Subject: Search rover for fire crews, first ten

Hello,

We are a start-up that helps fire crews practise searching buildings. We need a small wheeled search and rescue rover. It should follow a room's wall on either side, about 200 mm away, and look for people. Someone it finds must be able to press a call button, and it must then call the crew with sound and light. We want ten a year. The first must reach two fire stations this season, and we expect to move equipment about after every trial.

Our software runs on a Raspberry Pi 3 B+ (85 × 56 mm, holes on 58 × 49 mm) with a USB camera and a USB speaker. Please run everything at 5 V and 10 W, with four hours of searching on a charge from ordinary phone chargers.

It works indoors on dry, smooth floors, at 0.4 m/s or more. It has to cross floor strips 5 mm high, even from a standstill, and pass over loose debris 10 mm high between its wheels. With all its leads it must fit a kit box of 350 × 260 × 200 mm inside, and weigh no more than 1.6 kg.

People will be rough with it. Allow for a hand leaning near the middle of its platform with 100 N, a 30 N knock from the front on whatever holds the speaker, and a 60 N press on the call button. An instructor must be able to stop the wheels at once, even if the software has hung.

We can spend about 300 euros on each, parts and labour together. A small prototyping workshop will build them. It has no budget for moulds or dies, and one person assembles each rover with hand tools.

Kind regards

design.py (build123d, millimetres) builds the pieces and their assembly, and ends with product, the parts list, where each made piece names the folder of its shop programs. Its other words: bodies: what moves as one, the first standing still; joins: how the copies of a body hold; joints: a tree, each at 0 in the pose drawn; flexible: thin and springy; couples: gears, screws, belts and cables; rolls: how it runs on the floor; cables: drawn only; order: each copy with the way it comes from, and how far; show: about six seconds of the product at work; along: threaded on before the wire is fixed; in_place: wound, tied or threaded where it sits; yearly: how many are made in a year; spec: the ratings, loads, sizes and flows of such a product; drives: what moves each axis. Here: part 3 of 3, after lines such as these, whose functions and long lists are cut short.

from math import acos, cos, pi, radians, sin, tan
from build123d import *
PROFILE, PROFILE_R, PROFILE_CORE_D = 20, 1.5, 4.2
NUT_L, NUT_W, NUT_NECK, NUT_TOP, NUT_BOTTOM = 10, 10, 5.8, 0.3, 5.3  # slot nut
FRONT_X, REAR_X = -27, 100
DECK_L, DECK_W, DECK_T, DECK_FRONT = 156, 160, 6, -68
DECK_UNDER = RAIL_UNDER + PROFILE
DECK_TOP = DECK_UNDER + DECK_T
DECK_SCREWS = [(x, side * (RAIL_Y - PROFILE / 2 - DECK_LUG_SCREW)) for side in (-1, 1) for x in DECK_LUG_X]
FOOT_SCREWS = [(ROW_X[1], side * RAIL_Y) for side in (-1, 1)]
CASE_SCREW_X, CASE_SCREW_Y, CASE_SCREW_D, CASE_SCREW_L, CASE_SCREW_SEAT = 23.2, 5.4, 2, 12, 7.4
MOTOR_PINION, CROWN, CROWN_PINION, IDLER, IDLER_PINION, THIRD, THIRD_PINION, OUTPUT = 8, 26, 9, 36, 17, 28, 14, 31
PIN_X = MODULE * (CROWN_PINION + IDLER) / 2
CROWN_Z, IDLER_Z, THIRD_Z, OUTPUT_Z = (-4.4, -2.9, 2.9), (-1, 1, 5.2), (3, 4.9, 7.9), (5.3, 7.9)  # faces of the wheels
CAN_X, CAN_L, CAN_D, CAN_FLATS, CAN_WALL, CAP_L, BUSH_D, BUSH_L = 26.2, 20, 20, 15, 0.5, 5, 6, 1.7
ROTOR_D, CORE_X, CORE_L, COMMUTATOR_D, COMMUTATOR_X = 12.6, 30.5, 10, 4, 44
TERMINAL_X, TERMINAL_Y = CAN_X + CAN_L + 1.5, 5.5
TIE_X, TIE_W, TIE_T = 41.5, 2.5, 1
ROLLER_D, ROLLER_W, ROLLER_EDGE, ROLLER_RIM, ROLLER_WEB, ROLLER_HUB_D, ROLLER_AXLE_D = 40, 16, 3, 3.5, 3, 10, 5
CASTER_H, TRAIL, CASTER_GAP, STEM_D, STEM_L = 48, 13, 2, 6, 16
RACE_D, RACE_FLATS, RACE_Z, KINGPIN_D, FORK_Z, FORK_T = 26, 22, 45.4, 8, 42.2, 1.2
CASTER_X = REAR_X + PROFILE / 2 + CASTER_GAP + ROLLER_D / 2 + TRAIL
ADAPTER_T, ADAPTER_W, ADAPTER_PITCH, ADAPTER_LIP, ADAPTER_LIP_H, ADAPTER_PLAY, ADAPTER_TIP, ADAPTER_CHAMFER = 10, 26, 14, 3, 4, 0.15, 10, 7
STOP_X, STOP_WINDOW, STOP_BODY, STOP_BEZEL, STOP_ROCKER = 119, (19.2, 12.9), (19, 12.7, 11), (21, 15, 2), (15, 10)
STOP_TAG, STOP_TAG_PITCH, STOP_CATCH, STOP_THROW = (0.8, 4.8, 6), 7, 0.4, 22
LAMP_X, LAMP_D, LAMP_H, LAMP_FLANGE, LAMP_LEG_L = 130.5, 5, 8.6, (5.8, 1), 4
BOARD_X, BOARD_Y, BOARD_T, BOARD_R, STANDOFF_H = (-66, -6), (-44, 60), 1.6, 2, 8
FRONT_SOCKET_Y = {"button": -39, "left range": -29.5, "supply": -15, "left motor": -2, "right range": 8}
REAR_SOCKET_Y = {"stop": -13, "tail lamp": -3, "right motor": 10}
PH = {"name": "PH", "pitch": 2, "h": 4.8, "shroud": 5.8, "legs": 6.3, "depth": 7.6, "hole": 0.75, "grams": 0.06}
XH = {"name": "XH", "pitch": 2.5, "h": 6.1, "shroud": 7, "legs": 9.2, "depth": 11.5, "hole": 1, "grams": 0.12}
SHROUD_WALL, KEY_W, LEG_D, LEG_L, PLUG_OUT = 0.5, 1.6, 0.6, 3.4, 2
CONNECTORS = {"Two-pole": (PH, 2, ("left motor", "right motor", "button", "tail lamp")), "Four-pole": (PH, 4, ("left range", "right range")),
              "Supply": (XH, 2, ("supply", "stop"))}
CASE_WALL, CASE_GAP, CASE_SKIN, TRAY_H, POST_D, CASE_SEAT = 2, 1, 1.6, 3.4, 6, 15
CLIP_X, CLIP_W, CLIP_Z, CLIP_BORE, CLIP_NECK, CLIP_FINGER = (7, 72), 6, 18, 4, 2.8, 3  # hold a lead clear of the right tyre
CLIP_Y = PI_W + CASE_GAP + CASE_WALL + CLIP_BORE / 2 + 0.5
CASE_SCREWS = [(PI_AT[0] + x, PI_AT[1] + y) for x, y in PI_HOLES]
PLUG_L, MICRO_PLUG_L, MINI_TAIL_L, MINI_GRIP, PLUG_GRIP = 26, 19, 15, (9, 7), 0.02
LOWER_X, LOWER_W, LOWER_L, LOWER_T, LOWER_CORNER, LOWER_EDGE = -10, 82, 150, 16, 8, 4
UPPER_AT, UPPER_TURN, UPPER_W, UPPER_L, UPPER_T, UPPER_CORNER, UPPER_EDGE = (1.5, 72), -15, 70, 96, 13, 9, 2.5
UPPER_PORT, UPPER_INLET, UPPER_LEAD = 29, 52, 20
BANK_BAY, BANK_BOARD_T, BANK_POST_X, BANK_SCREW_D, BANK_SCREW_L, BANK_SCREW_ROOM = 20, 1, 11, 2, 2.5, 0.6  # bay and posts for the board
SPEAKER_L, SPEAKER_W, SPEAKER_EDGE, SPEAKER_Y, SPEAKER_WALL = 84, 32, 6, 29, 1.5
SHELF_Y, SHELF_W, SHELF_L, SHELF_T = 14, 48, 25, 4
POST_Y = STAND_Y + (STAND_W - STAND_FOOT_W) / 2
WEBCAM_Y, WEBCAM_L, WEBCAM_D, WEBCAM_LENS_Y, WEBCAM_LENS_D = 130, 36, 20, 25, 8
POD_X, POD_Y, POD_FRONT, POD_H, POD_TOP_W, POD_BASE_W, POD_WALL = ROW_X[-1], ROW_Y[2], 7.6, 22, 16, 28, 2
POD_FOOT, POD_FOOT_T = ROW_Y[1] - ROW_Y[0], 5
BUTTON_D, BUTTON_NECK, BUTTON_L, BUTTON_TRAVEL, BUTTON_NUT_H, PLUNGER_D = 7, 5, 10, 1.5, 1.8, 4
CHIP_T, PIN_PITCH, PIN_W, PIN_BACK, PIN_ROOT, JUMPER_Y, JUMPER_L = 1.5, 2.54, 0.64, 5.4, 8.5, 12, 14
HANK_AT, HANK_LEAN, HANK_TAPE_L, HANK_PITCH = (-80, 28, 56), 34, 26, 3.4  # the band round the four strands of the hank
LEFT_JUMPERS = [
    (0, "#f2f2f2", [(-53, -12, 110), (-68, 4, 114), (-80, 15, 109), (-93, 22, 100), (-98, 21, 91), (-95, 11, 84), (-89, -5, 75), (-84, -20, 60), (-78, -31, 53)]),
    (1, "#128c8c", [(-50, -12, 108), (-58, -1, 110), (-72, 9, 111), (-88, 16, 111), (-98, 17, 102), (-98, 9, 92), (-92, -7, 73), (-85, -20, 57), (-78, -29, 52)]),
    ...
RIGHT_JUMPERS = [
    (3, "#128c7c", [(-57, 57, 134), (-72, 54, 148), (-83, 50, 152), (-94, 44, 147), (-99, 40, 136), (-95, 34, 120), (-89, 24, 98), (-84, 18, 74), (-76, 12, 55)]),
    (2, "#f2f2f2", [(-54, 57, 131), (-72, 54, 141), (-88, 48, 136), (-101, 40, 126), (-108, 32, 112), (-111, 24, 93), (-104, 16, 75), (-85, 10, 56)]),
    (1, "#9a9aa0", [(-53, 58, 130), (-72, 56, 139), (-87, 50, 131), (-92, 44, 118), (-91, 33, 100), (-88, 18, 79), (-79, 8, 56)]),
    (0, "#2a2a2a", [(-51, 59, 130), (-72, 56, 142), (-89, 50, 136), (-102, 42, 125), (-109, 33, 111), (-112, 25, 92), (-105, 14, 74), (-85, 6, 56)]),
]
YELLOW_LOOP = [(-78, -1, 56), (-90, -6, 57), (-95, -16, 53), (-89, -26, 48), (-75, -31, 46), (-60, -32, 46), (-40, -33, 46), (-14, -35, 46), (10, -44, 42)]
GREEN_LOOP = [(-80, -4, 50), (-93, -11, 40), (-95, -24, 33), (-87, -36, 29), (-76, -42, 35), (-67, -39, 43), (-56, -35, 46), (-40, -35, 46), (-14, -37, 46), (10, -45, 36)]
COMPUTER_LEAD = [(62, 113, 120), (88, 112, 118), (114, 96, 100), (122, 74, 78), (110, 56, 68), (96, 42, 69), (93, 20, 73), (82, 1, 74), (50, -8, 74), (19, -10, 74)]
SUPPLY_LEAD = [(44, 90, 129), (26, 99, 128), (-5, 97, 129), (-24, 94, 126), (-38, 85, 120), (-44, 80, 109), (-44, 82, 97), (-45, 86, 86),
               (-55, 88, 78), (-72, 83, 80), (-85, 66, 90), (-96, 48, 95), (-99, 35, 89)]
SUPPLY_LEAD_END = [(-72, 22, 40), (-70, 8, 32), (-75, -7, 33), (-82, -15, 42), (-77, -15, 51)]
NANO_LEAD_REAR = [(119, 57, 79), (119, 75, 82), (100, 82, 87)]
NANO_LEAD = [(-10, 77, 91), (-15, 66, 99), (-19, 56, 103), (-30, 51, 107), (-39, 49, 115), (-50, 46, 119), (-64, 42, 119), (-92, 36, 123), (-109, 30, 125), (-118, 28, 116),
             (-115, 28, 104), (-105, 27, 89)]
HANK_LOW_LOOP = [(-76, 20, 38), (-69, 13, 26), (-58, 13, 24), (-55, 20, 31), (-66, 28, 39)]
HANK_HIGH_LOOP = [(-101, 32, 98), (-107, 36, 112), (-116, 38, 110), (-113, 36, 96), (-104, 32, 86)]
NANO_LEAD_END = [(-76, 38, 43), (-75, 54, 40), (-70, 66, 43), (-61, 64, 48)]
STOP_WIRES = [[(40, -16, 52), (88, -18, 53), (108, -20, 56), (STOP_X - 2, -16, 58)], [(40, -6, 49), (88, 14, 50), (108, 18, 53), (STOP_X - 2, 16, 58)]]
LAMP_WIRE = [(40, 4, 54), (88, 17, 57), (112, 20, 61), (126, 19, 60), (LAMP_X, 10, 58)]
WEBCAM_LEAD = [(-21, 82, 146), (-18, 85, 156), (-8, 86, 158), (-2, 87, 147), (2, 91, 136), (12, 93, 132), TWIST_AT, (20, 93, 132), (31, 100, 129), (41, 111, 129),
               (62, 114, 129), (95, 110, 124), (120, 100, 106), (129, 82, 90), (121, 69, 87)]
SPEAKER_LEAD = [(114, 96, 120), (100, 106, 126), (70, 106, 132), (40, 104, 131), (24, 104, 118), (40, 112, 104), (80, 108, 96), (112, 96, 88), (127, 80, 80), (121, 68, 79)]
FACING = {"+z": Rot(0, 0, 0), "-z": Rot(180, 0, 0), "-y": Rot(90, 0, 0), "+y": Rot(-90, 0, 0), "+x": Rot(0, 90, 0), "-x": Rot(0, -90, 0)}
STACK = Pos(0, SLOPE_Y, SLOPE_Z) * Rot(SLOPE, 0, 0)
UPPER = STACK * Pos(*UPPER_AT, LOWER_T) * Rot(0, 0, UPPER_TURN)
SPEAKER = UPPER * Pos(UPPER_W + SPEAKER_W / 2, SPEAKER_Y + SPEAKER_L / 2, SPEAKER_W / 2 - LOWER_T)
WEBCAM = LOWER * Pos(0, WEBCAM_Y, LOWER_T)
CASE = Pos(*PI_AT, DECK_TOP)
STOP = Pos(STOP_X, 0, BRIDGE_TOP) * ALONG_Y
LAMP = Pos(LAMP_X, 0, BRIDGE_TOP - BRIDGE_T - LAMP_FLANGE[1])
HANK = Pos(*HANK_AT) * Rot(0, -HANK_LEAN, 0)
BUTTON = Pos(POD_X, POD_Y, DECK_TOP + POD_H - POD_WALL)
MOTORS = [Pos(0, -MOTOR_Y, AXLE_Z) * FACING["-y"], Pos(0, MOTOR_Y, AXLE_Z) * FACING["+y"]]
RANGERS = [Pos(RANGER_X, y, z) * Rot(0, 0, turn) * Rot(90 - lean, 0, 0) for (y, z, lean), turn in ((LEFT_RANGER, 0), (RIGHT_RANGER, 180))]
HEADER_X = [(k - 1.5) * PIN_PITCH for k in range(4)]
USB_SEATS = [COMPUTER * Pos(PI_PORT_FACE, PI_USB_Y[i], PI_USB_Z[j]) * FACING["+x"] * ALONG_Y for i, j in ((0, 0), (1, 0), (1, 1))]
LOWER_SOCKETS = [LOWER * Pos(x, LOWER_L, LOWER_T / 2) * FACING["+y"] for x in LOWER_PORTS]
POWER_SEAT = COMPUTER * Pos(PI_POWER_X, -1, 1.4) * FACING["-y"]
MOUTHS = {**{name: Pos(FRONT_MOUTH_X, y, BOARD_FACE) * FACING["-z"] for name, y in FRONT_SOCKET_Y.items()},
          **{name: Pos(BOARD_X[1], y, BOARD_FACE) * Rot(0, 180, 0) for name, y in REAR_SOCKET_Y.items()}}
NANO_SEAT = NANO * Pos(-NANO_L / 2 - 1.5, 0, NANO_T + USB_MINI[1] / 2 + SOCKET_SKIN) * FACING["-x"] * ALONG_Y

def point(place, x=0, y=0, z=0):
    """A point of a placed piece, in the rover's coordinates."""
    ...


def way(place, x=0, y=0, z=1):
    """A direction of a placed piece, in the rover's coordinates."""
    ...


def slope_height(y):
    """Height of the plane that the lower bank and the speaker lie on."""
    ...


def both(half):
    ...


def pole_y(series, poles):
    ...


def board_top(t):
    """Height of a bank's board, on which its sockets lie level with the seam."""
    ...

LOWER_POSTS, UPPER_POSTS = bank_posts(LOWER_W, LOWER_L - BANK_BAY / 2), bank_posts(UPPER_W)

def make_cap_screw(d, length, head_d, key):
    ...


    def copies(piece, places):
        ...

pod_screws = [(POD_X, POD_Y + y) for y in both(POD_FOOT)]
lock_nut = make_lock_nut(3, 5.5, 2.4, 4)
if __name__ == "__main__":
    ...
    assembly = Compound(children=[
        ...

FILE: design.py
        *copies(make_cap_screw(3, 16, 5.5, 2.5), [Pos(x, y, DECK_TOP + POD_FOOT_T) for x, y in pod_screws]),  # Pod screw
        *copies(lock_nut, [Pos(x, y, DECK_UNDER) * FACING["-z"] for x, y in pod_screws]),  # Pod nut
        *copies(make_cap_screw(2.5, 20, 4.5, 2), [Pos(x, y, DECK_TOP + CASE_SEAT) for x, y in CASE_SCREWS]),  # Case screw
    ])


# ---------------------------------------------------------------- product

BLACK, YELLOW, WHITE, RED, STEEL = "#161616 plastic", "#e8cf12 plastic", "#eeeeea plastic", "#d02018 plastic", "zinc steel"
GEARMOTOR = "TT gearmotor, 48:1 gearbox with 130 motor, 3 to 6 V, 1.2 A stalled"
WHEEL_UNIT = "TT wheel 65 x 26, moulded hub with rubber tyre, for a 5.4 shaft with flats"
CASTER_UNIT = "swivel caster 40 mm with ball race, 48 high, stem M6 x 16"
STOP_UNIT = "KCD1 rocker switch, on-off, latching, 6 A"
PAD_UNIT = "hook-and-loop tape 20 mm, self-adhesive, a 50 mm length"
PI = "Raspberry Pi 3 B+ computer 5 V 2.5 A"
NANO_UNIT = "Arduino Nano v3 module 5 V"
LOWER_BANK = "power bank 10000 mAh, 5 V 2.4 A, lithium pouch cell with protection and thermistor"
UPPER_BANK = "power bank 5000 mAh with built-in lead, always-on output 5 V 2.4 A, lithium pouch cell with protection and thermistor"
SPEAKER_UNIT = "USB speaker 5 V 2 x 1 W"
WEBCAM_UNIT = "USB webcam 720p 5 V with adhesive foot"
CALL_BUTTON = "momentary push button switch 7 mm with return spring, 0.5 A"
RANGEFINDER = "HC-SR04 ultrasonic rangefinder 5 V 15 mA"

# Parts of bought units: material, finish, grams and copies in one unit.
UNITS = {
    GEARMOTOR: {
        "Gear case outer": ("ABS", YELLOW, 2.9, 1), "Gear case inner": ("ABS", YELLOW, 3.1, 1), "Gear case screw": ("steel", STEEL, 0.4, 2),
        "Gear pin": ("steel", "steel", 0.4, 1), "Output shaft": ("acetal (POM)", WHITE, 1.6, 1), "Third gear": ("acetal (POM)", WHITE, 0.5, 1),
        "Idler gear": ("acetal (POM)", WHITE, 0.8, 1), "Crown gear": ("acetal (POM)", WHITE, 0.5, 1), "Motor pinion": ("acetal (POM)", WHITE, 0.1, 1),
        "Rotor": ("steel", "steel", 5.4, 1), "Rotor coil": ("copper", "copper", 0.7, 3), "Motor can": ("steel", STEEL, 5.8, 1),
        "Motor magnet": ("ferrite", "dark grey paint", 2.2, 2), "Motor brush": ("phosphor bronze", "copper", 0.07, 2), "Motor cap": ("PA6", BLACK, 0.7, 1),
        "Motor strap": ("PVC", "clear", 0.6, 1)},
    WHEEL_UNIT: {"Wheel hub": ("ABS", YELLOW, 17, 1), "Tyre": ("rubber NR", "black rubber", 18, 1)},
    CASTER_UNIT: {"Caster plate": ("steel", STEEL, 13, 1), "Caster fork": ("steel", STEEL, 19, 1), "Caster roller": ("PA6", BLACK, 10, 1)},
    STOP_UNIT: {"Stop switch": ("PA6", BLACK, 3, 1), "Stop rocker": ("PA6", RED, 0.7, 1)},
    PAD_UNIT: {"Hook pad": ("fabric", BLACK, 0.5, 1), "Loop pad": ("fabric", BLACK, 0.5, 1)},
    PI: {
        "Computer board": ("FR4", "#1f7a3c plastic", 20, 1), "Computer USB": ("steel", STEEL, 5, 2), "Computer LAN": ("steel", STEEL, 6, 1),
        "Computer HDMI": ("steel", STEEL, 1.5, 1), "Computer jack": ("PA6", BLACK, 0.7, 1), "Computer header": ("PA6", BLACK, 3, 1),
        "Computer processor": ("aluminium", "aluminium", 3.5, 1), "Computer inlet": ("steel", STEEL, 0.3, 1), "Computer card holder": ("steel", STEEL, 0.4, 1)},
    NANO_UNIT: {
        "Nano board": ("FR4", "#0f4a8e plastic", 2.6, 1), "Nano header": ("PA6", BLACK, 0.6, 2), "Nano processor": ("epoxy", BLACK, 0.1, 1), "Nano inlet": ("steel", STEEL, 0.6, 1),
        "Nano ICSP header": ("PA6", BLACK, 0.3, 1)},
    LOWER_BANK: {
        "Lower bank base": ("PC-ABS V0", "#1d1e21 plastic", 20, 1), "Lower bank cover": ("PC-ABS V0", "#1d1e21 plastic", 20, 1), "Lower bank cell": ("pouch cell", "aluminium", 172, 1),
        "Lower bank board": ("FR4", "#1f7a3c plastic", 5, 1), "Lower bank socket": ("steel", STEEL, 1.4, 2), "Lower bank inlet": ("steel", STEEL, 0.3, 1),
        "Lower bank screw": ("steel", STEEL, 0.15, 2)},
    UPPER_BANK: {
        "Upper bank base": ("PC-ABS V0", "#201d1b plastic", 11, 1), "Upper bank cover": ("PC-ABS V0", "#201d1b plastic", 11, 1), "Upper bank cell": ("pouch cell", "aluminium", 82, 1),
        "Upper bank board": ("FR4", "#1f7a3c plastic", 4, 1), "Upper bank socket": ("steel", "blackened steel", 1.4, 1), "Upper bank inlet": ("steel", "blackened steel", 0.3, 1),
        "Upper bank screw": ("steel", STEEL, 0.15, 2)},
    SPEAKER_UNIT: {"Speaker case": ("ABS", BLACK, 24, 1), "Speaker driver": ("steel", "blackened steel", 14, 2)},
    WEBCAM_UNIT: {"Webcam body": ("ABS", "#242220 plastic", 18, 1), "Webcam lens": ("glass", "#10182c plastic", 0.3, 1)},
    RANGEFINDER: {
        "Rangefinder board": ("FR4", "#0f5a9e plastic", 3, 1), "Transducer can": ("aluminium", "aluminium", 1.3, 2), "Transducer mesh": ("PA6", BLACK, 0.5, 2),
        "Transducer cone": ("aluminium", "aluminium", 0.3, 2), "Rangefinder crystal": ("steel", STEEL, 0.5, 1), "Rangefinder chip": ("epoxy", BLACK, 0.1, 3),
        "Rangefinder resistor": ("ceramic", "#b9b4a6 plastic", 0.002, 8), "Rangefinder header": ("PA6", STEEL, 0.2, 1)},
}


def names(piece, *numbers):
    return [f"{piece}-{n}" for n in numbers]


def unit(name, number=1):
    """The copies that make up one bought unit."""
    return [f"{piece}-{(number - 1) * count + k + 1}" for piece, (*_, count) in UNITS[name].items() for k in range(count)]


def made(folder, material, finish):
    return {"folder": folder, "material": material, "finish": finish}


def tape(name, colour, grams):
    return {"bought": name, "material": "fabric", "finish": colour, "grams": grams, "flexible": True}


def thread(male, d, pitch, start, end, places=((0, 0),)):
    return {"threads": [{"male": male, "d": d, "pitch": pitch, "from": [x, y, start], "to": [x, y, end]} for x, y in places]}


def unit_pieces():
    """The parts of the bought units, with the threads of their screws."""
    threads = {
        "Gear case screw": thread(True, CASE_SCREW_D, 0.4, 0, -CASE_SCREW_L),
        "Gear case inner": thread(False, CASE_SCREW_D, 0.4, 0, -CASE_SCREW_SEAT, [(CASE_SCREW_X, y) for y in both(CASE_SCREW_Y)]),
        "Caster plate": thread(True, STEM_D, 1, CASTER_H, CASTER_H + STEM_L),
    }
    for bank, t, posts in (("Lower", LOWER_T, LOWER_POSTS), ("Upper", UPPER_T, UPPER_POSTS)):
        threads[f"{bank} bank screw"] = thread(True, BANK_SCREW_D, 0.4, 0, -BANK_SCREW_L)
        threads[f"{bank} bank base"] = thread(False, BANK_SCREW_D, 0.4, board_top(t) - BANK_BOARD_T, board_top(t) - BANK_SCREW_L - BANK_SCREW_ROOM, posts)
    return {piece: {"bought": name, "material": material, "finish": finish, "grams": grams, **threads.get(piece, {})}
            for name, parts in UNITS.items() for piece, (material, finish, grams, _) in parts.items()}


def opposite(direction):
    return tuple(-v for v in direction)


def at_sockets(part, sockets):
    """The copies of the sockets, or of the plugs, with those names."""
    return [f"{kind} {part}-{k + 1}" for kind, (*_, held) in CONNECTORS.items() for k, name in enumerate(held) if name in sockets]


def put(copies, origin, travel=30):
    return {"put": copies, "from": list(origin), "travel": travel}


def cable(d, colour, points, start, end):
    """A lead through the points, which leaves along start and arrives along end."""
    spots = [Vector(p) for p in points]
    between = [(b - a).normalized() + (c - b).normalized() for a, b, c in zip(spots, spots[1:], spots[2:])]
    ways = [Vector(start), *between, Vector(end)]
    return {"d": d, "finish": f"{colour} plastic", "through": [["frame", list(p), list(w.normalized())] for p, w in zip(spots, ways)]}


UP, DOWN, FORWARD, BACK, LEFT, RIGHT = (0, 0, 1), (0, 0, -1), (-1, 0, 0), (1, 0, 0), (0, -1, 0), (0, 1, 0)
SIDES = (("left", 1, LEFT), ("right", 2, RIGHT))
WIRE_D, USB_D = 1.5, 3.4
THROUGH_CLIPS = [point(CASE, x + end, CLIP_Y, CLIP_Z) for x in reversed(CLIP_X) for end in (CLIP_W / 2, -CLIP_W / 2)]
MINI_TAIL = point(NANO_SEAT, -MINI_TAIL_L, 0, 2 + MINI_GRIP[0] / 2)


def pole(socket, k, poles, series=PH):
    """Where a wire enters a plug on the control board; the poles count from the left."""
    x, y, z = point(MOUTHS[socket], -PLUG_OUT, 0, series["h"] / 2)
    return (x, y + pole_y(series, poles)[k], z)


def jumper(number, k, colour, points, socket):
    ranger = RANGERS[number]
    return cable(WIRE_D, colour, [point(ranger, HEADER_X[k], JUMPER_Y + JUMPER_L, -PIN_BACK), *points, pole(socket, k, 4)], way(ranger, 0, 1, 0), BACK)


def button_wire(k, colour):
    """Out of the pod, along the foot of the upper bank and over the deck's front edge."""
    behind_stack = [point(BUTTON, 0, 4 * k - 2, -BUTTON_L - 4), (91, POD_Y + 2 * k, 76), (95, -33 + 2 * k, 88), (88, -28 + 2 * k, 97)]
    along_bank = [point(UPPER, x, 1.5 * k - 2.4, 0.8) for x in (UPPER_W, UPPER_W / 2, 15)]
    over_deck = [(-12, -18 + k, 99 + k), (-32, -18, 95 + 1.5 * k), (-52, -21, 92 + 1.5 * k), (-70 - k, -25, 85 + k)]
    hanging = [(-79 - 1.5 * k, -33, 74), (-83 - 1.5 * k, -42, 60), (-77, -42 + k, 52)]
    return cable(WIRE_D, colour, [*behind_stack, *along_bank, *over_deck, *hanging, pole("button", k, 2)], BACK, BACK)


def stop_wire(k):
    tag = point(STOP, (k - 0.5) * STOP_TAG_PITCH, 0, -STOP_BODY[2] - STOP_TAG[2] / 2)
    return cable(WIRE_D, "#c02820", [pole("stop", k, 2, XH), *STOP_WIRES[k], tag], BACK, (RIGHT, LEFT)[k])


def lamp_wire(k, colour):
    across = (k - 0.5) * PIN_PITCH
    run = [(x + across, y + across, z) for x, y, z in LAMP_WIRE]
    return cable(WIRE_D, colour, [pole("tail lamp", k, 2), *run, point(LAMP, across, 0, -LAMP_LEG_L)], BACK, UP)


def strand(i, j):
    """A lead's way down through the hank's band."""
    return [point(HANK, i * HANK_PITCH / 2, j * HANK_PITCH / 2, z) for z in (HANK_TAPE_L + 2, HANK_TAPE_L, 0, -2)]


def motor_end(number, side):
    """A lead's way round the bracket, under the cable tie and onto its tag."""
    under_tie = -(CAN_FLATS + WIRE_D) / 2 - 0.2
    run = ((29, -24), (34, -14), (TIE_X - 1, under_tie), (TERMINAL_X, -9.5))
    return [point(MOTORS[number], x, side * TERMINAL_Y, z) for x, z in run]


def plug_tail(seat, length=PLUG_L):
    return point(seat, 0, 0, length)


def gear_train(side, n):
    """Hinges of one drive from the wheel back to the rotor, with the couple that turns each."""
    motor = MOTORS[n - 1]
    stages = [
        ("third gear", PIN_X, THIRD_Z[1], -OUTPUT / THIRD_PINION, "wheel", f"Third gear-{n}", f"Output shaft-{n}"),
        ("idler gear", 0, IDLER_Z[1], -THIRD / IDLER_PINION, "third gear", f"Idler gear-{n}", f"Third gear-{n}"),
        ("crown gear", PIN_X, CROWN_Z[1], -IDLER / CROWN_PINION, "idler gear", f"Crown gear-{n}", f"Idler gear-{n}"),
        ("rotor", CORE_X, 0, CROWN / MOTOR_PINION, "crown gear", f"Motor pinion-{n}", f"Crown gear-{n}"),
    ]
    joints = [{"name": f"{side} wheel", "type": "hinge", "on": "frame", "moves": f"{side} wheel", "at": point(motor), "axis": LEFT}]
    couples = []
    for name, x, z, ratio, drive, *between in stages:
        axis = LEFT if name != "rotor" else BACK if side == "left" else FORWARD
        joints.append({"name": f"{side} {name}", "type": "hinge", "on": "frame", "moves": f"{side} {name}", "at": point(motor, x, 0, z), "axis": axis})
        couples.append({"follows": f"{side} {name}", "drive": f"{side} {drive}", "ratio": ratio, "between": between, "unit": True})
    return joints, couples


def side_steps(side, n, out):
    """A rail with its slot nuts, its drive and its deck lugs."""
    inward, pair = opposite(out), (2 * n - 1, 2 * n)
    return [
        {"group": f"{side} drive", "steps": [
            {"put": [f"Motor bracket-{n}"]}, put(unit(GEARMOTOR, n), out), put(names("Motor screw", *pair), out, 40), put(names("Motor nut", *pair), inward, 10),
            {"put": [f"Cable tie-{n}"], "in_place": "tied"}]},
        {"group": f"{side} side", "steps": [
            {"put": [f"Side rail-{n}"]},
            put(names("Slot nut M5", *[4 + k for k in pair]), FORWARD, 90), put(names("Slot nut M5", 16 + pair[0]), FORWARD, 35), put(names("Slot nut M5", 16 + pair[1]), BACK, 70),
            put(names("Slot nut M5", 8 + n, pair[1]), BACK, 60), put(names("Slot nut M5", pair[0]), FORWARD, 15),
            {"put": [f"@{side} drive"], "from": inward, "travel": 80}, put(names("Flange screw", *pair), inward, 15),
            put(names("Deck lug", *pair), inward, 25), put(names("Flange screw", *[8 + k for k in pair]), inward, 25)]},
    ]


product = {
    "name": "Search and rescue rover",
    "yearly": 10,
    "pieces": {
        "Side rail": made("side_rail", "aluminium 6063-T6", "aluminium"),
        "Cross member": made("cross_member", "aluminium 6063-T6", "aluminium"),
        "Corner block": made("corner_block", "PETG", BLACK),
        "Motor bracket": made("motor_bracket", "PETG", BLACK),
        "Caster adapter": made("caster_adapter", "PETG", BLACK),
        "Deck lug": made("deck_lug", "PETG", BLACK),
        "Front foot": made("front_foot", "PETG", BLACK),
        "Deck": {**made("deck", "acrylic", "#0d0c0b plastic"),
                 "threads": thread(False, 2.5, 0.45, DECK_T, 0, CASE_SCREWS)["threads"] + thread(False, 3, 0.5, DECK_T, 0, DECK_SCREWS + FOOT_SCREWS)["threads"]},
        "Control board": made("control_board", "FR4", BLACK),
        "Case tray": made("case_tray", "PETG", BLACK),
        "Case lid": made("case_lid", "PETG", BLACK),
        "Speaker stand": made("speaker_stand", "PETG", BLACK),
        "Button pod": made("button_pod", "PETG", BLACK),
        **unit_pieces(),
        "Button body": {"bought": CALL_BUTTON, "material": "PA6", "finish": BLACK, "grams": 2, **thread(True, BUTTON_D, 0.75, 0, BUTTON_NECK)},
        "Button plunger": {"bought": CALL_BUTTON, "material": "ABS", "finish": "chrome", "grams": 0.3},
        "Button nut": {"bought": "panel nut M7 x 0.75", "material": "brass", "finish": "chrome", "grams": 0.7, **thread(False, BUTTON_D, 0.75, 0, BUTTON_NUT_H)},
        "Tail lamp": {"bought": "LED 5", "finish": RED},
        "Jumper socket": {"bought": "jumper wire socket 2.54 mm, one pole", "material": "PA6", "finish": BLACK, "grams": 0.15},
        **{f"{kind} {part}": {"bought": f"JST {series['name']} {what}, {poles} poles", "material": "PA6", "finish": BLACK, "grams": series["grams"] * poles}
           for kind, (series, poles, _) in CONNECTORS.items() for part, what in (("socket", "side-entry socket with tinned brass pins"), ("plug", "crimp plug"))},
        "USB plug": {"bought": "USB-A plug of a moulded lead", "material": "PVC", "finish": BLACK, "grams": 4},
        "Micro plug": {"bought": "micro-USB plug of a moulded lead", "material": "PVC", "finish": BLACK, "grams": 1.5},
        "Mini plug": {"bought": "angled mini-USB plug of a moulded lead", "material": "PVC", "finish": BLACK, "grams": 1.8},
        "Left tape roll": tape("white cloth tape 50 mm, a 60 mm length looped", "#dfe3e8 plastic", 0.9),
        "Right tape roll": tape("white cloth tape 50 mm, a 70 mm length looped", "#dfe3e8 plastic", 1),
        "Front tape roll": tape("white cloth tape, a 30 mm length looped", "#dfe3e8 plastic", 0.5),
        "End tape": tape("black gaffer tape, a 70 mm length", "#2c2c2e rubber", 1.2),
        "Hank tape": tape("black gaffer tape, a 35 mm length wound round", "#2c2c2e rubber", 0.3),

        "Wide tape": tape("black gaffer tape, a 190 mm length", "#303134 rubber", 3),
        "Slot nut M5": {"bought": "slot nut M5 for slot 6, with sprung ball", "material": "steel", "finish": STEEL, "grams": 2.2, **thread(False, 5, 0.8, -NUT_TOP, -NUT_BOTTOM)},
        "Corner bolt": {"bought": "ISO4762 M5x20"},
        "Corner washer": {"bought": "serrated safety washer 5.3 x 9 x 0.6", "material": "steel", "finish": "blackened steel", "grams": 0.2},
        "Adapter screw": {"bought": "ISO7380 M5x16"},
        "Adapter washer": {"bought": "DIN137 M5"},
        # Screws into slot nuts and standoffs that have no lock washer carry a nylon locking patch, which isn't drawn
        "Flange screw": {"bought": "ISO7380 M5x10"},
        "Stand screw": {"bought": "ISO7380 M5x12"},
        "Deck screw": {"bought": "ISO7380 M3x10"},
        "Deck washer": {"bought": "DIN137 M3"},
        "Motor screw": {"bought": "ISO7380 M3x30"},
        "Caster washer": {"bought": "ISO7089 M6"},
        "Caster nut": {"bought": "ISO7040 M6"},
        "Standoff screw": {"bought": "ISO4762 M3x10", "finish": STEEL},
        "Board screw": {"bought": "ISO7045 M3x5"},
        "Pod screw": {"bought": "ISO4762 M3x16"},
        "Case screw": {"bought": "ISO4762 M2.5x20"},
        **{f"{what} nut": {"bought": "ISO10511 M3"} for what in ("Motor", "Pod")},
        "Board standoff": {"bought": "hexagon standoff M3 x 8, tapped through", "material": "brass", "finish": "brass", "grams": 1.3, **thread(False, 3, 0.5, 0, STANDOFF_H)},
        "Cable tie": {"bought": "cable tie 2.5 x 100, cut off", "material": "PA6", "finish": BLACK, "grams": 0.25, "flexible": True},
        "Twist tie": {"bought": "twist tie, covered wire", "material": "PVC", "finish": BLACK, "grams": 0.08, "flexible": True},
        "Memory card": {"bought": "microSD card 32 GB", "material": "epoxy", "finish": BLACK, "grams": 0.25},
    },
    "bodies": {
        "frame": ["Side rail-1"],
        **{f"{side} {body}": copies for side, n, _ in SIDES for body, copies in (
            ("wheel", [f"Wheel hub-{n}", f"Tyre-{n}", f"Output shaft-{n}"]),
            ("third gear", [f"Third gear-{n}"]), ("idler gear", [f"Idler gear-{n}"]), ("crown gear", [f"Crown gear-{n}"]),
            ("rotor", [f"Rotor-{n}", f"Motor pinion-{n}", *names("Rotor coil", 3 * n - 2, 3 * n - 1, 3 * n)]))},
        "caster fork": ["Caster fork-1"],
        "caster roller": ["Caster roller-1"],
        "plunger": ["Button plunger-1"],
        "rocker": ["Stop rocker-1"],
    },
    "joins": [
        *[[f"Wheel hub-{n}", f"{other}-{n}", "press"] for n in (1, 2) for other in ("Tyre", "Output shaft")],
        ["Stop switch-1", "Caster adapter-1", "snap"], ["Tail lamp-1", "Caster adapter-1", "glue"],
        *[[f"Cable tie-{n}", f"Motor can-{n}", "tie"] for n in (1, 2)],
        # Plugs and the card are held by their sockets' contact springs and come out by hand
        ["Memory card-1", "Computer card holder-1", "press"],
        *[[f"Jumper socket-{k + 1}", f"Rangefinder header-{k // 4 + 1}", "press"] for k in range(8)],
        ["USB plug-1", "Computer USB-1", "press"], ["USB plug-2", "Computer USB-2", "press"], ["USB plug-3", "Computer USB-2", "press"],
        ["USB plug-4", "Lower bank socket-2", "press"], ["Micro plug-1", "Computer inlet-1", "press"], ["Mini plug-1", "Nano inlet-1", "press"],
        *[[plug, socket, "press"] for plug, socket in zip(at_sockets("plug", MOUTHS), at_sockets("socket", MOUTHS))],
        *[[socket, "Control board-1", "solder"] for socket in at_sockets("socket", MOUTHS)],
        *[[header, "Control board-1", "solder"] for header in names("Nano header", 1, 2)],
        *[[f"Lower bank {port}", "Lower bank board-1", "solder"] for port in ("socket-1", "socket-2", "inlet-1")],
        *[[f"Upper bank {port}", "Upper bank board-1", "solder"] for port in ("socket-1", "inlet-1")],
        # the tapes' own adhesive
        *[[f"{roll} tape roll-1", "Deck-1", "glue"] for roll in ("Left", "Right", "Front")],
        ["Left tape roll-1", "Rangefinder chip-2", "glue"], ["Right tape roll-1", "Rangefinder chip-5", "glue"], ["Front tape roll-1", "Rangefinder board-1", "glue"],
        ["End tape-1", "Deck-1", "glue"], ["End tape-1", "Lower bank cover-1", "glue"],
        ["Wide tape-1", "Deck-1", "glue"], ["Wide tape-1", "Upper bank cover-1", "glue"], ["Wide tape-1", "Speaker case-1", "glue"],
        # With the gaffer tape peeled back, the stack pulls off its pad by hand and leaves the case's screws free
        ["Hook pad-1", "Case lid-1", "glue"], ["Loop pad-1", "Lower bank base-1", "glue"],
        # Double-sided tape, whose thickness isn't drawn
        ["Upper bank base-1", "Lower bank cover-1", "glue"],
        *[[f"{bank} bank cell-1", f"{bank} bank base-1", "glue"] for bank in ("Lower", "Upper")],
        ["Speaker case-1", "Speaker stand-1", "glue"], ["Webcam body-1", "Lower bank cover-1", "glue"],
    ],
    "joints": [
        *[joint for side, n, _ in SIDES for joint in gear_train(side, n)[0]],
        {"name": "caster swivel", "type": "hinge", "on": "frame", "moves": "caster fork", "at": [CASTER_X, 0, RACE_Z], "axis": UP},
        {"name": "caster roller", "type": "hinge", "on": "caster fork", "moves": "caster roller", "at": [CASTER_X + TRAIL, 0, ROLLER_D / 2], "axis": LEFT},
        {"name": "call button", "type": "slide", "on": "frame", "moves": "plunger", "at": point(BUTTON), "axis": DOWN, "range": [0, BUTTON_TRAVEL]},
        {"name": "stop switch", "type": "hinge", "on": "frame", "moves": "rocker", "at": point(STOP), "axis": BACK, "range": [0, STOP_THROW]},
    ],
    "couples": [couple for side, n, _ in SIDES for couple in gear_train(side, n)[1]],
    # 47.4:1 from a 130 motor at 5 V: 170 rpm. It is sold for 0.078 N m from 3 V up, and has 4.2 V at its bridge's limit of 1 A.
    "drives": [{"joint": f"{side} wheel", "by": [f"Motor can-{n}", f"Rotor-{n}"], "rated": 0.04, "peak": 0.078, "speed": 1020, "brake": False} for side, n, _ in SIDES],
    "rolls": {"along": FORWARD, "wheels": [["left wheel", "Tyre-1"], ["right wheel", "Tyre-2"], ["caster roller", "Caster roller-1"]]},
    # Logic rail: lower bank, 5 V 2.4 A, by a USB lead to the computer (0.9 A), and from its USB sockets
    #   to the webcam (0.2 A), the speaker (0.4 A) and the Nano with its rangefinders and lamps (0.1 A). Pulling that lead turns it off.
    # Motor rail: upper bank, 5 V 2.4 A, by its own lead, on which an XH plug is crimped, to J1, through fuse F1 (2.5 A) and,
    #   by J7 and two red wires of 0.33 mm2 (AWG 22), through the stop switch (6 A) to the DRV8833 (1.5 A a bridge, 2 A peak).
    #   From behind the switch, diode D1 also feeds the Nano's 0.1 A, so that it can stop and light the alert when the computer's bank is flat.
    #   Switched off, the bridges are dead and the upper bank has no load.
    #   The bank takes no current back, so Zener diode D5 (5.6 V, 5 W) clamps the switched rail when the motors brake or the rover is pushed.
    # A motor takes 0.2 A running and 0.6 A at its rated torque. Each bridge chops at 0.2 V on its 0.2 ohm shunt, so a start,
    #   a stall or a reversal takes 1 A, and the rail 2.1 A at most. Nano A0 and A1 read the shunts, and it stops a wheel that stays over 0.8 A for 2 s.
    #   It puts the bridges to sleep when the computer has been silent for 0.3 s, and R1 does so while the Nano resets.
    # Left motor: bridge A, J4, yellow and green. Right motor: bridge B, J5, red and black. No brakes or encoders.
    # Left rangefinder: J2 to Nano A3 and D2. Right rangefinder: J3 to D12 and D11. Four jumpers each, 15 mA.
    # Call button: J6 to Nano A4, red and brown.
    # Alert lamps, 11 mA each: the tail lamp D4 by its socket on Nano A5, and lamp D3 on A2, which shines ahead beside the green supply lamp D2.
    #   The tail lamp's black lead runs from its cathode to the socket's pin 1 (ground), and the orange one from its anode to pin 2.
    "cables": [
        *[jumper(0, k, colour, points, "left range") for k, colour, points in LEFT_JUMPERS],
        *[jumper(1, k, colour, points, "right range") for k, colour, points in RIGHT_JUMPERS],
        button_wire(0, "#9a7a55"),
        button_wire(1, "#d8504a"),
        cable(WIRE_D, "#e6d02e", [pole("left motor", 1, 2), *YELLOW_LOOP, *motor_end(0, 1)], FORWARD, BACK),
        cable(WIRE_D, "#128c7c", [pole("left motor", 0, 2), *GREEN_LOOP, *motor_end(0, -1)], FORWARD, BACK),
        cable(WIRE_D, "#c02820", [pole("right motor", 0, 2), (12, 16, 46), (22, 32, 41), *motor_end(1, 1)], BACK, BACK),
        cable(WIRE_D, "#1a1a1a", [pole("right motor", 1, 2), (11, 19, 48), (21, 33, 36), *motor_end(1, -1)], BACK, BACK),
        stop_wire(0),
        stop_wire(1),
        lamp_wire(0, "#e07820"),
        lamp_wire(1, "#1a1a1a"),
        cable(USB_D, "#161616", [plug_tail(LOWER_SOCKETS[1]), *COMPUTER_LEAD, plug_tail(POWER_SEAT, MICRO_PLUG_L)], way(LOWER_SOCKETS[1]), RIGHT),
        cable(USB_D, "#161616", [point(UPPER, UPPER_LEAD, UPPER_L, UPPER_T / 2), *SUPPLY_LEAD, *strand(1, -1), *SUPPLY_LEAD_END, pole("supply", 0, 1, XH)],
              way(UPPER, 0, 1, 0), BACK),
        cable(USB_D, "#161616", [plug_tail(USB_SEATS[0]), *NANO_LEAD_REAR, *THROUGH_CLIPS, *NANO_LEAD, *strand(-1, -1), *HANK_LOW_LOOP,
                                 *reversed(strand(1, 1)), *HANK_HIGH_LOOP, *strand(-1, 1), *NANO_LEAD_END, MINI_TAIL], BACK, LEFT),
        cable(USB_D, "#1c1a18", [point(WEBCAM, -WEBCAM_D / 2, WEBCAM_L - 6, 11), *WEBCAM_LEAD, plug_tail(USB_SEATS[2])], way(WEBCAM), FORWARD),
        cable(3, "#161616", [point(SPEAKER, 0, SPEAKER_L / 2, 0), *SPEAKER_LEAD, plug_tail(USB_SEATS[1])], way(SPEAKER, 0, 1, 0), FORWARD),
    ],
    "order": [
        *[step for side in SIDES for step in side_steps(*side)],
        {"group": "caster", "steps": [
            {"put": ["Caster adapter-1"]}, put(unit(CASTER_UNIT), DOWN), put(["Caster washer-1"], UP, 15), put(["Caster nut-1"], UP, 15),
            {"put": ["Tail lamp-1"], "path": [[0, 0, -LAMP_H], [0, ADAPTER_W, 0]]}, put(unit(STOP_UNIT), UP, 20)]},
        {"group": "button", "steps": [{"put": ["Button pod-1"]}, put(["Button body-1", "Button plunger-1"], DOWN), put(["Button nut-1"], UP, 10)]},
        {"group": "board", "steps": [{"put": ["Control board-1"]}, put(at_sockets("socket", MOUTHS), DOWN, 10), put(unit(NANO_UNIT), DOWN, 10)]},
        {"group": "deck", "steps": [
            {"put": ["Deck-1"]}, put(names("Standoff screw", 1, 2, 3, 4), UP), put(names("Board standoff", 1, 2, 3, 4), DOWN),
            put(["@button"], UP), put(names("Pod screw", 1, 2), UP), put(names("Pod nut", 1, 2), DOWN, 10),
            put(["@board"], DOWN), put(names("Board screw", 1, 2, 3, 4), DOWN),
            put(names("Front foot", 1, 2), DOWN), put(names("Deck washer", 5, 6), DOWN), put(names("Deck screw", 5, 6), DOWN)]},
        {"put": ["Cross member-2"]},
        put(names("Slot nut M5", 11, 15, 16), LEFT, 100), put(names("Slot nut M5", 12, 13, 14), RIGHT, 85),
        put(["@caster"], UP, 50), put(names("Adapter washer", 1, 2), UP), put(names("Adapter screw", 1, 2), UP),
        put(names("Corner block", 1, 2), FORWARD), put(names("Flange screw", 7, 8), FORWARD, 35),
        put(["@left side"], UP, 50), put(["@right side"], UP, 50),
        put(names("Corner washer", 2, 4), DOWN), put(names("Corner bolt", 2, 4), DOWN), put(names("Flange screw", 5, 6), DOWN, 45),
        put(["Cross member-1"], DOWN), put(names("Corner washer", 1, 3), DOWN), put(names("Corner bolt", 1, 3), DOWN),
        put(["@deck"], UP, 50), put(names("Deck washer", 1, 2, 3, 4), DOWN, 45), put(names("Deck screw", 1, 2, 3, 4), DOWN, 55),
        put(["Case tray-1"], UP), put(unit(PI), UP), put(["Micro plug-1"], LEFT, 10), put(["Case lid-1"], UP, 40), put(names("Case screw", 1, 2, 3, 4), UP, 40),
        put(names("USB plug", 1, 2, 3), BACK, 15), {"put": ["Memory card-1"], "path": [[-17, 0, 0], [0, 0, 50]]},
        put(["Speaker stand-1"], BACK), put(names("Stand screw", 1, 2), BACK),
        put(unit(PAD_UNIT), way(STACK), 10), put(unit(LOWER_BANK), way(STACK), 40), put(["USB plug-4"], way(STACK, 0, 1, 0), 15), put(["End tape-1"], LEFT, 50),
        put(unit(UPPER_BANK), way(STACK)), put(unit(SPEAKER_UNIT), way(STACK), 40), put(unit(WEBCAM_UNIT), way(STACK)),
        put(["Wide tape-1"], (-1, -0.3, 1), 80),
        put(["Left tape roll-1", "Right tape roll-1"], UP), put(["Front tape roll-1"], UP),
        *[put(unit(RANGEFINDER, n + 1), way(RANGERS[n])) for n in (0, 1)],
        *[put([f"Jumper socket-{k + 1}"], way(RANGERS[k // 4], 0, 1, 0), 8) for k in range(8)],
        put(at_sockets("plug", FRONT_SOCKET_Y), FORWARD, 10), put(at_sockets("plug", REAR_SOCKET_Y), BACK, 10),
        put(["Mini plug-1"], FORWARD, 20), {"put": ["Twist tie-1"], "in_place": "tied"}, {"put": ["Hank tape-1"], "in_place": "wound"},
        *[put(unit(WHEEL_UNIT, n), out) for _, n, out in SIDES],
    ],
    "show": [
        {"move": {"roll": 260}, "seconds": 2},
        {"move": {"caster swivel": 180}, "seconds": 0.6},
        {"move": {"roll": 120}, "seconds": 1.2},
        {"move": {"caster swivel": 360}, "seconds": 0.6},
        {"move": {"roll": 220}, "seconds": 1},
        {"move": {"call button": BUTTON_TRAVEL}, "seconds": 0.3},
        {"move": {"call button": 0}, "seconds": 0.3},
        {"light": True, "seconds": 1},
        {"move": {"stop switch": STOP_THROW}, "seconds": 0.3},
    ],
    "spec": {
        "grams": 1420, "volts": 5, "watts": 10, "run_hours": 4,
        # a hand that leans on it, a knock on the speaker's stand and a hard press on the call button
        "loads": [
            {"on": "Deck-1", "newtons": 100, "way": DOWN, "at": [30, 0, DECK_TOP]},
            {"on": "Speaker stand-1", "newtons": 30, "way": BACK, "at": [REAR_X + PROFILE / 2, POST_Y, slope_height(POST_Y) - SHELF_T]},
            {"on": "Button pod-1", "newtons": 60, "way": DOWN, "at": [POD_X, POD_Y, DECK_TOP + POD_H]},
        ],
    },
}
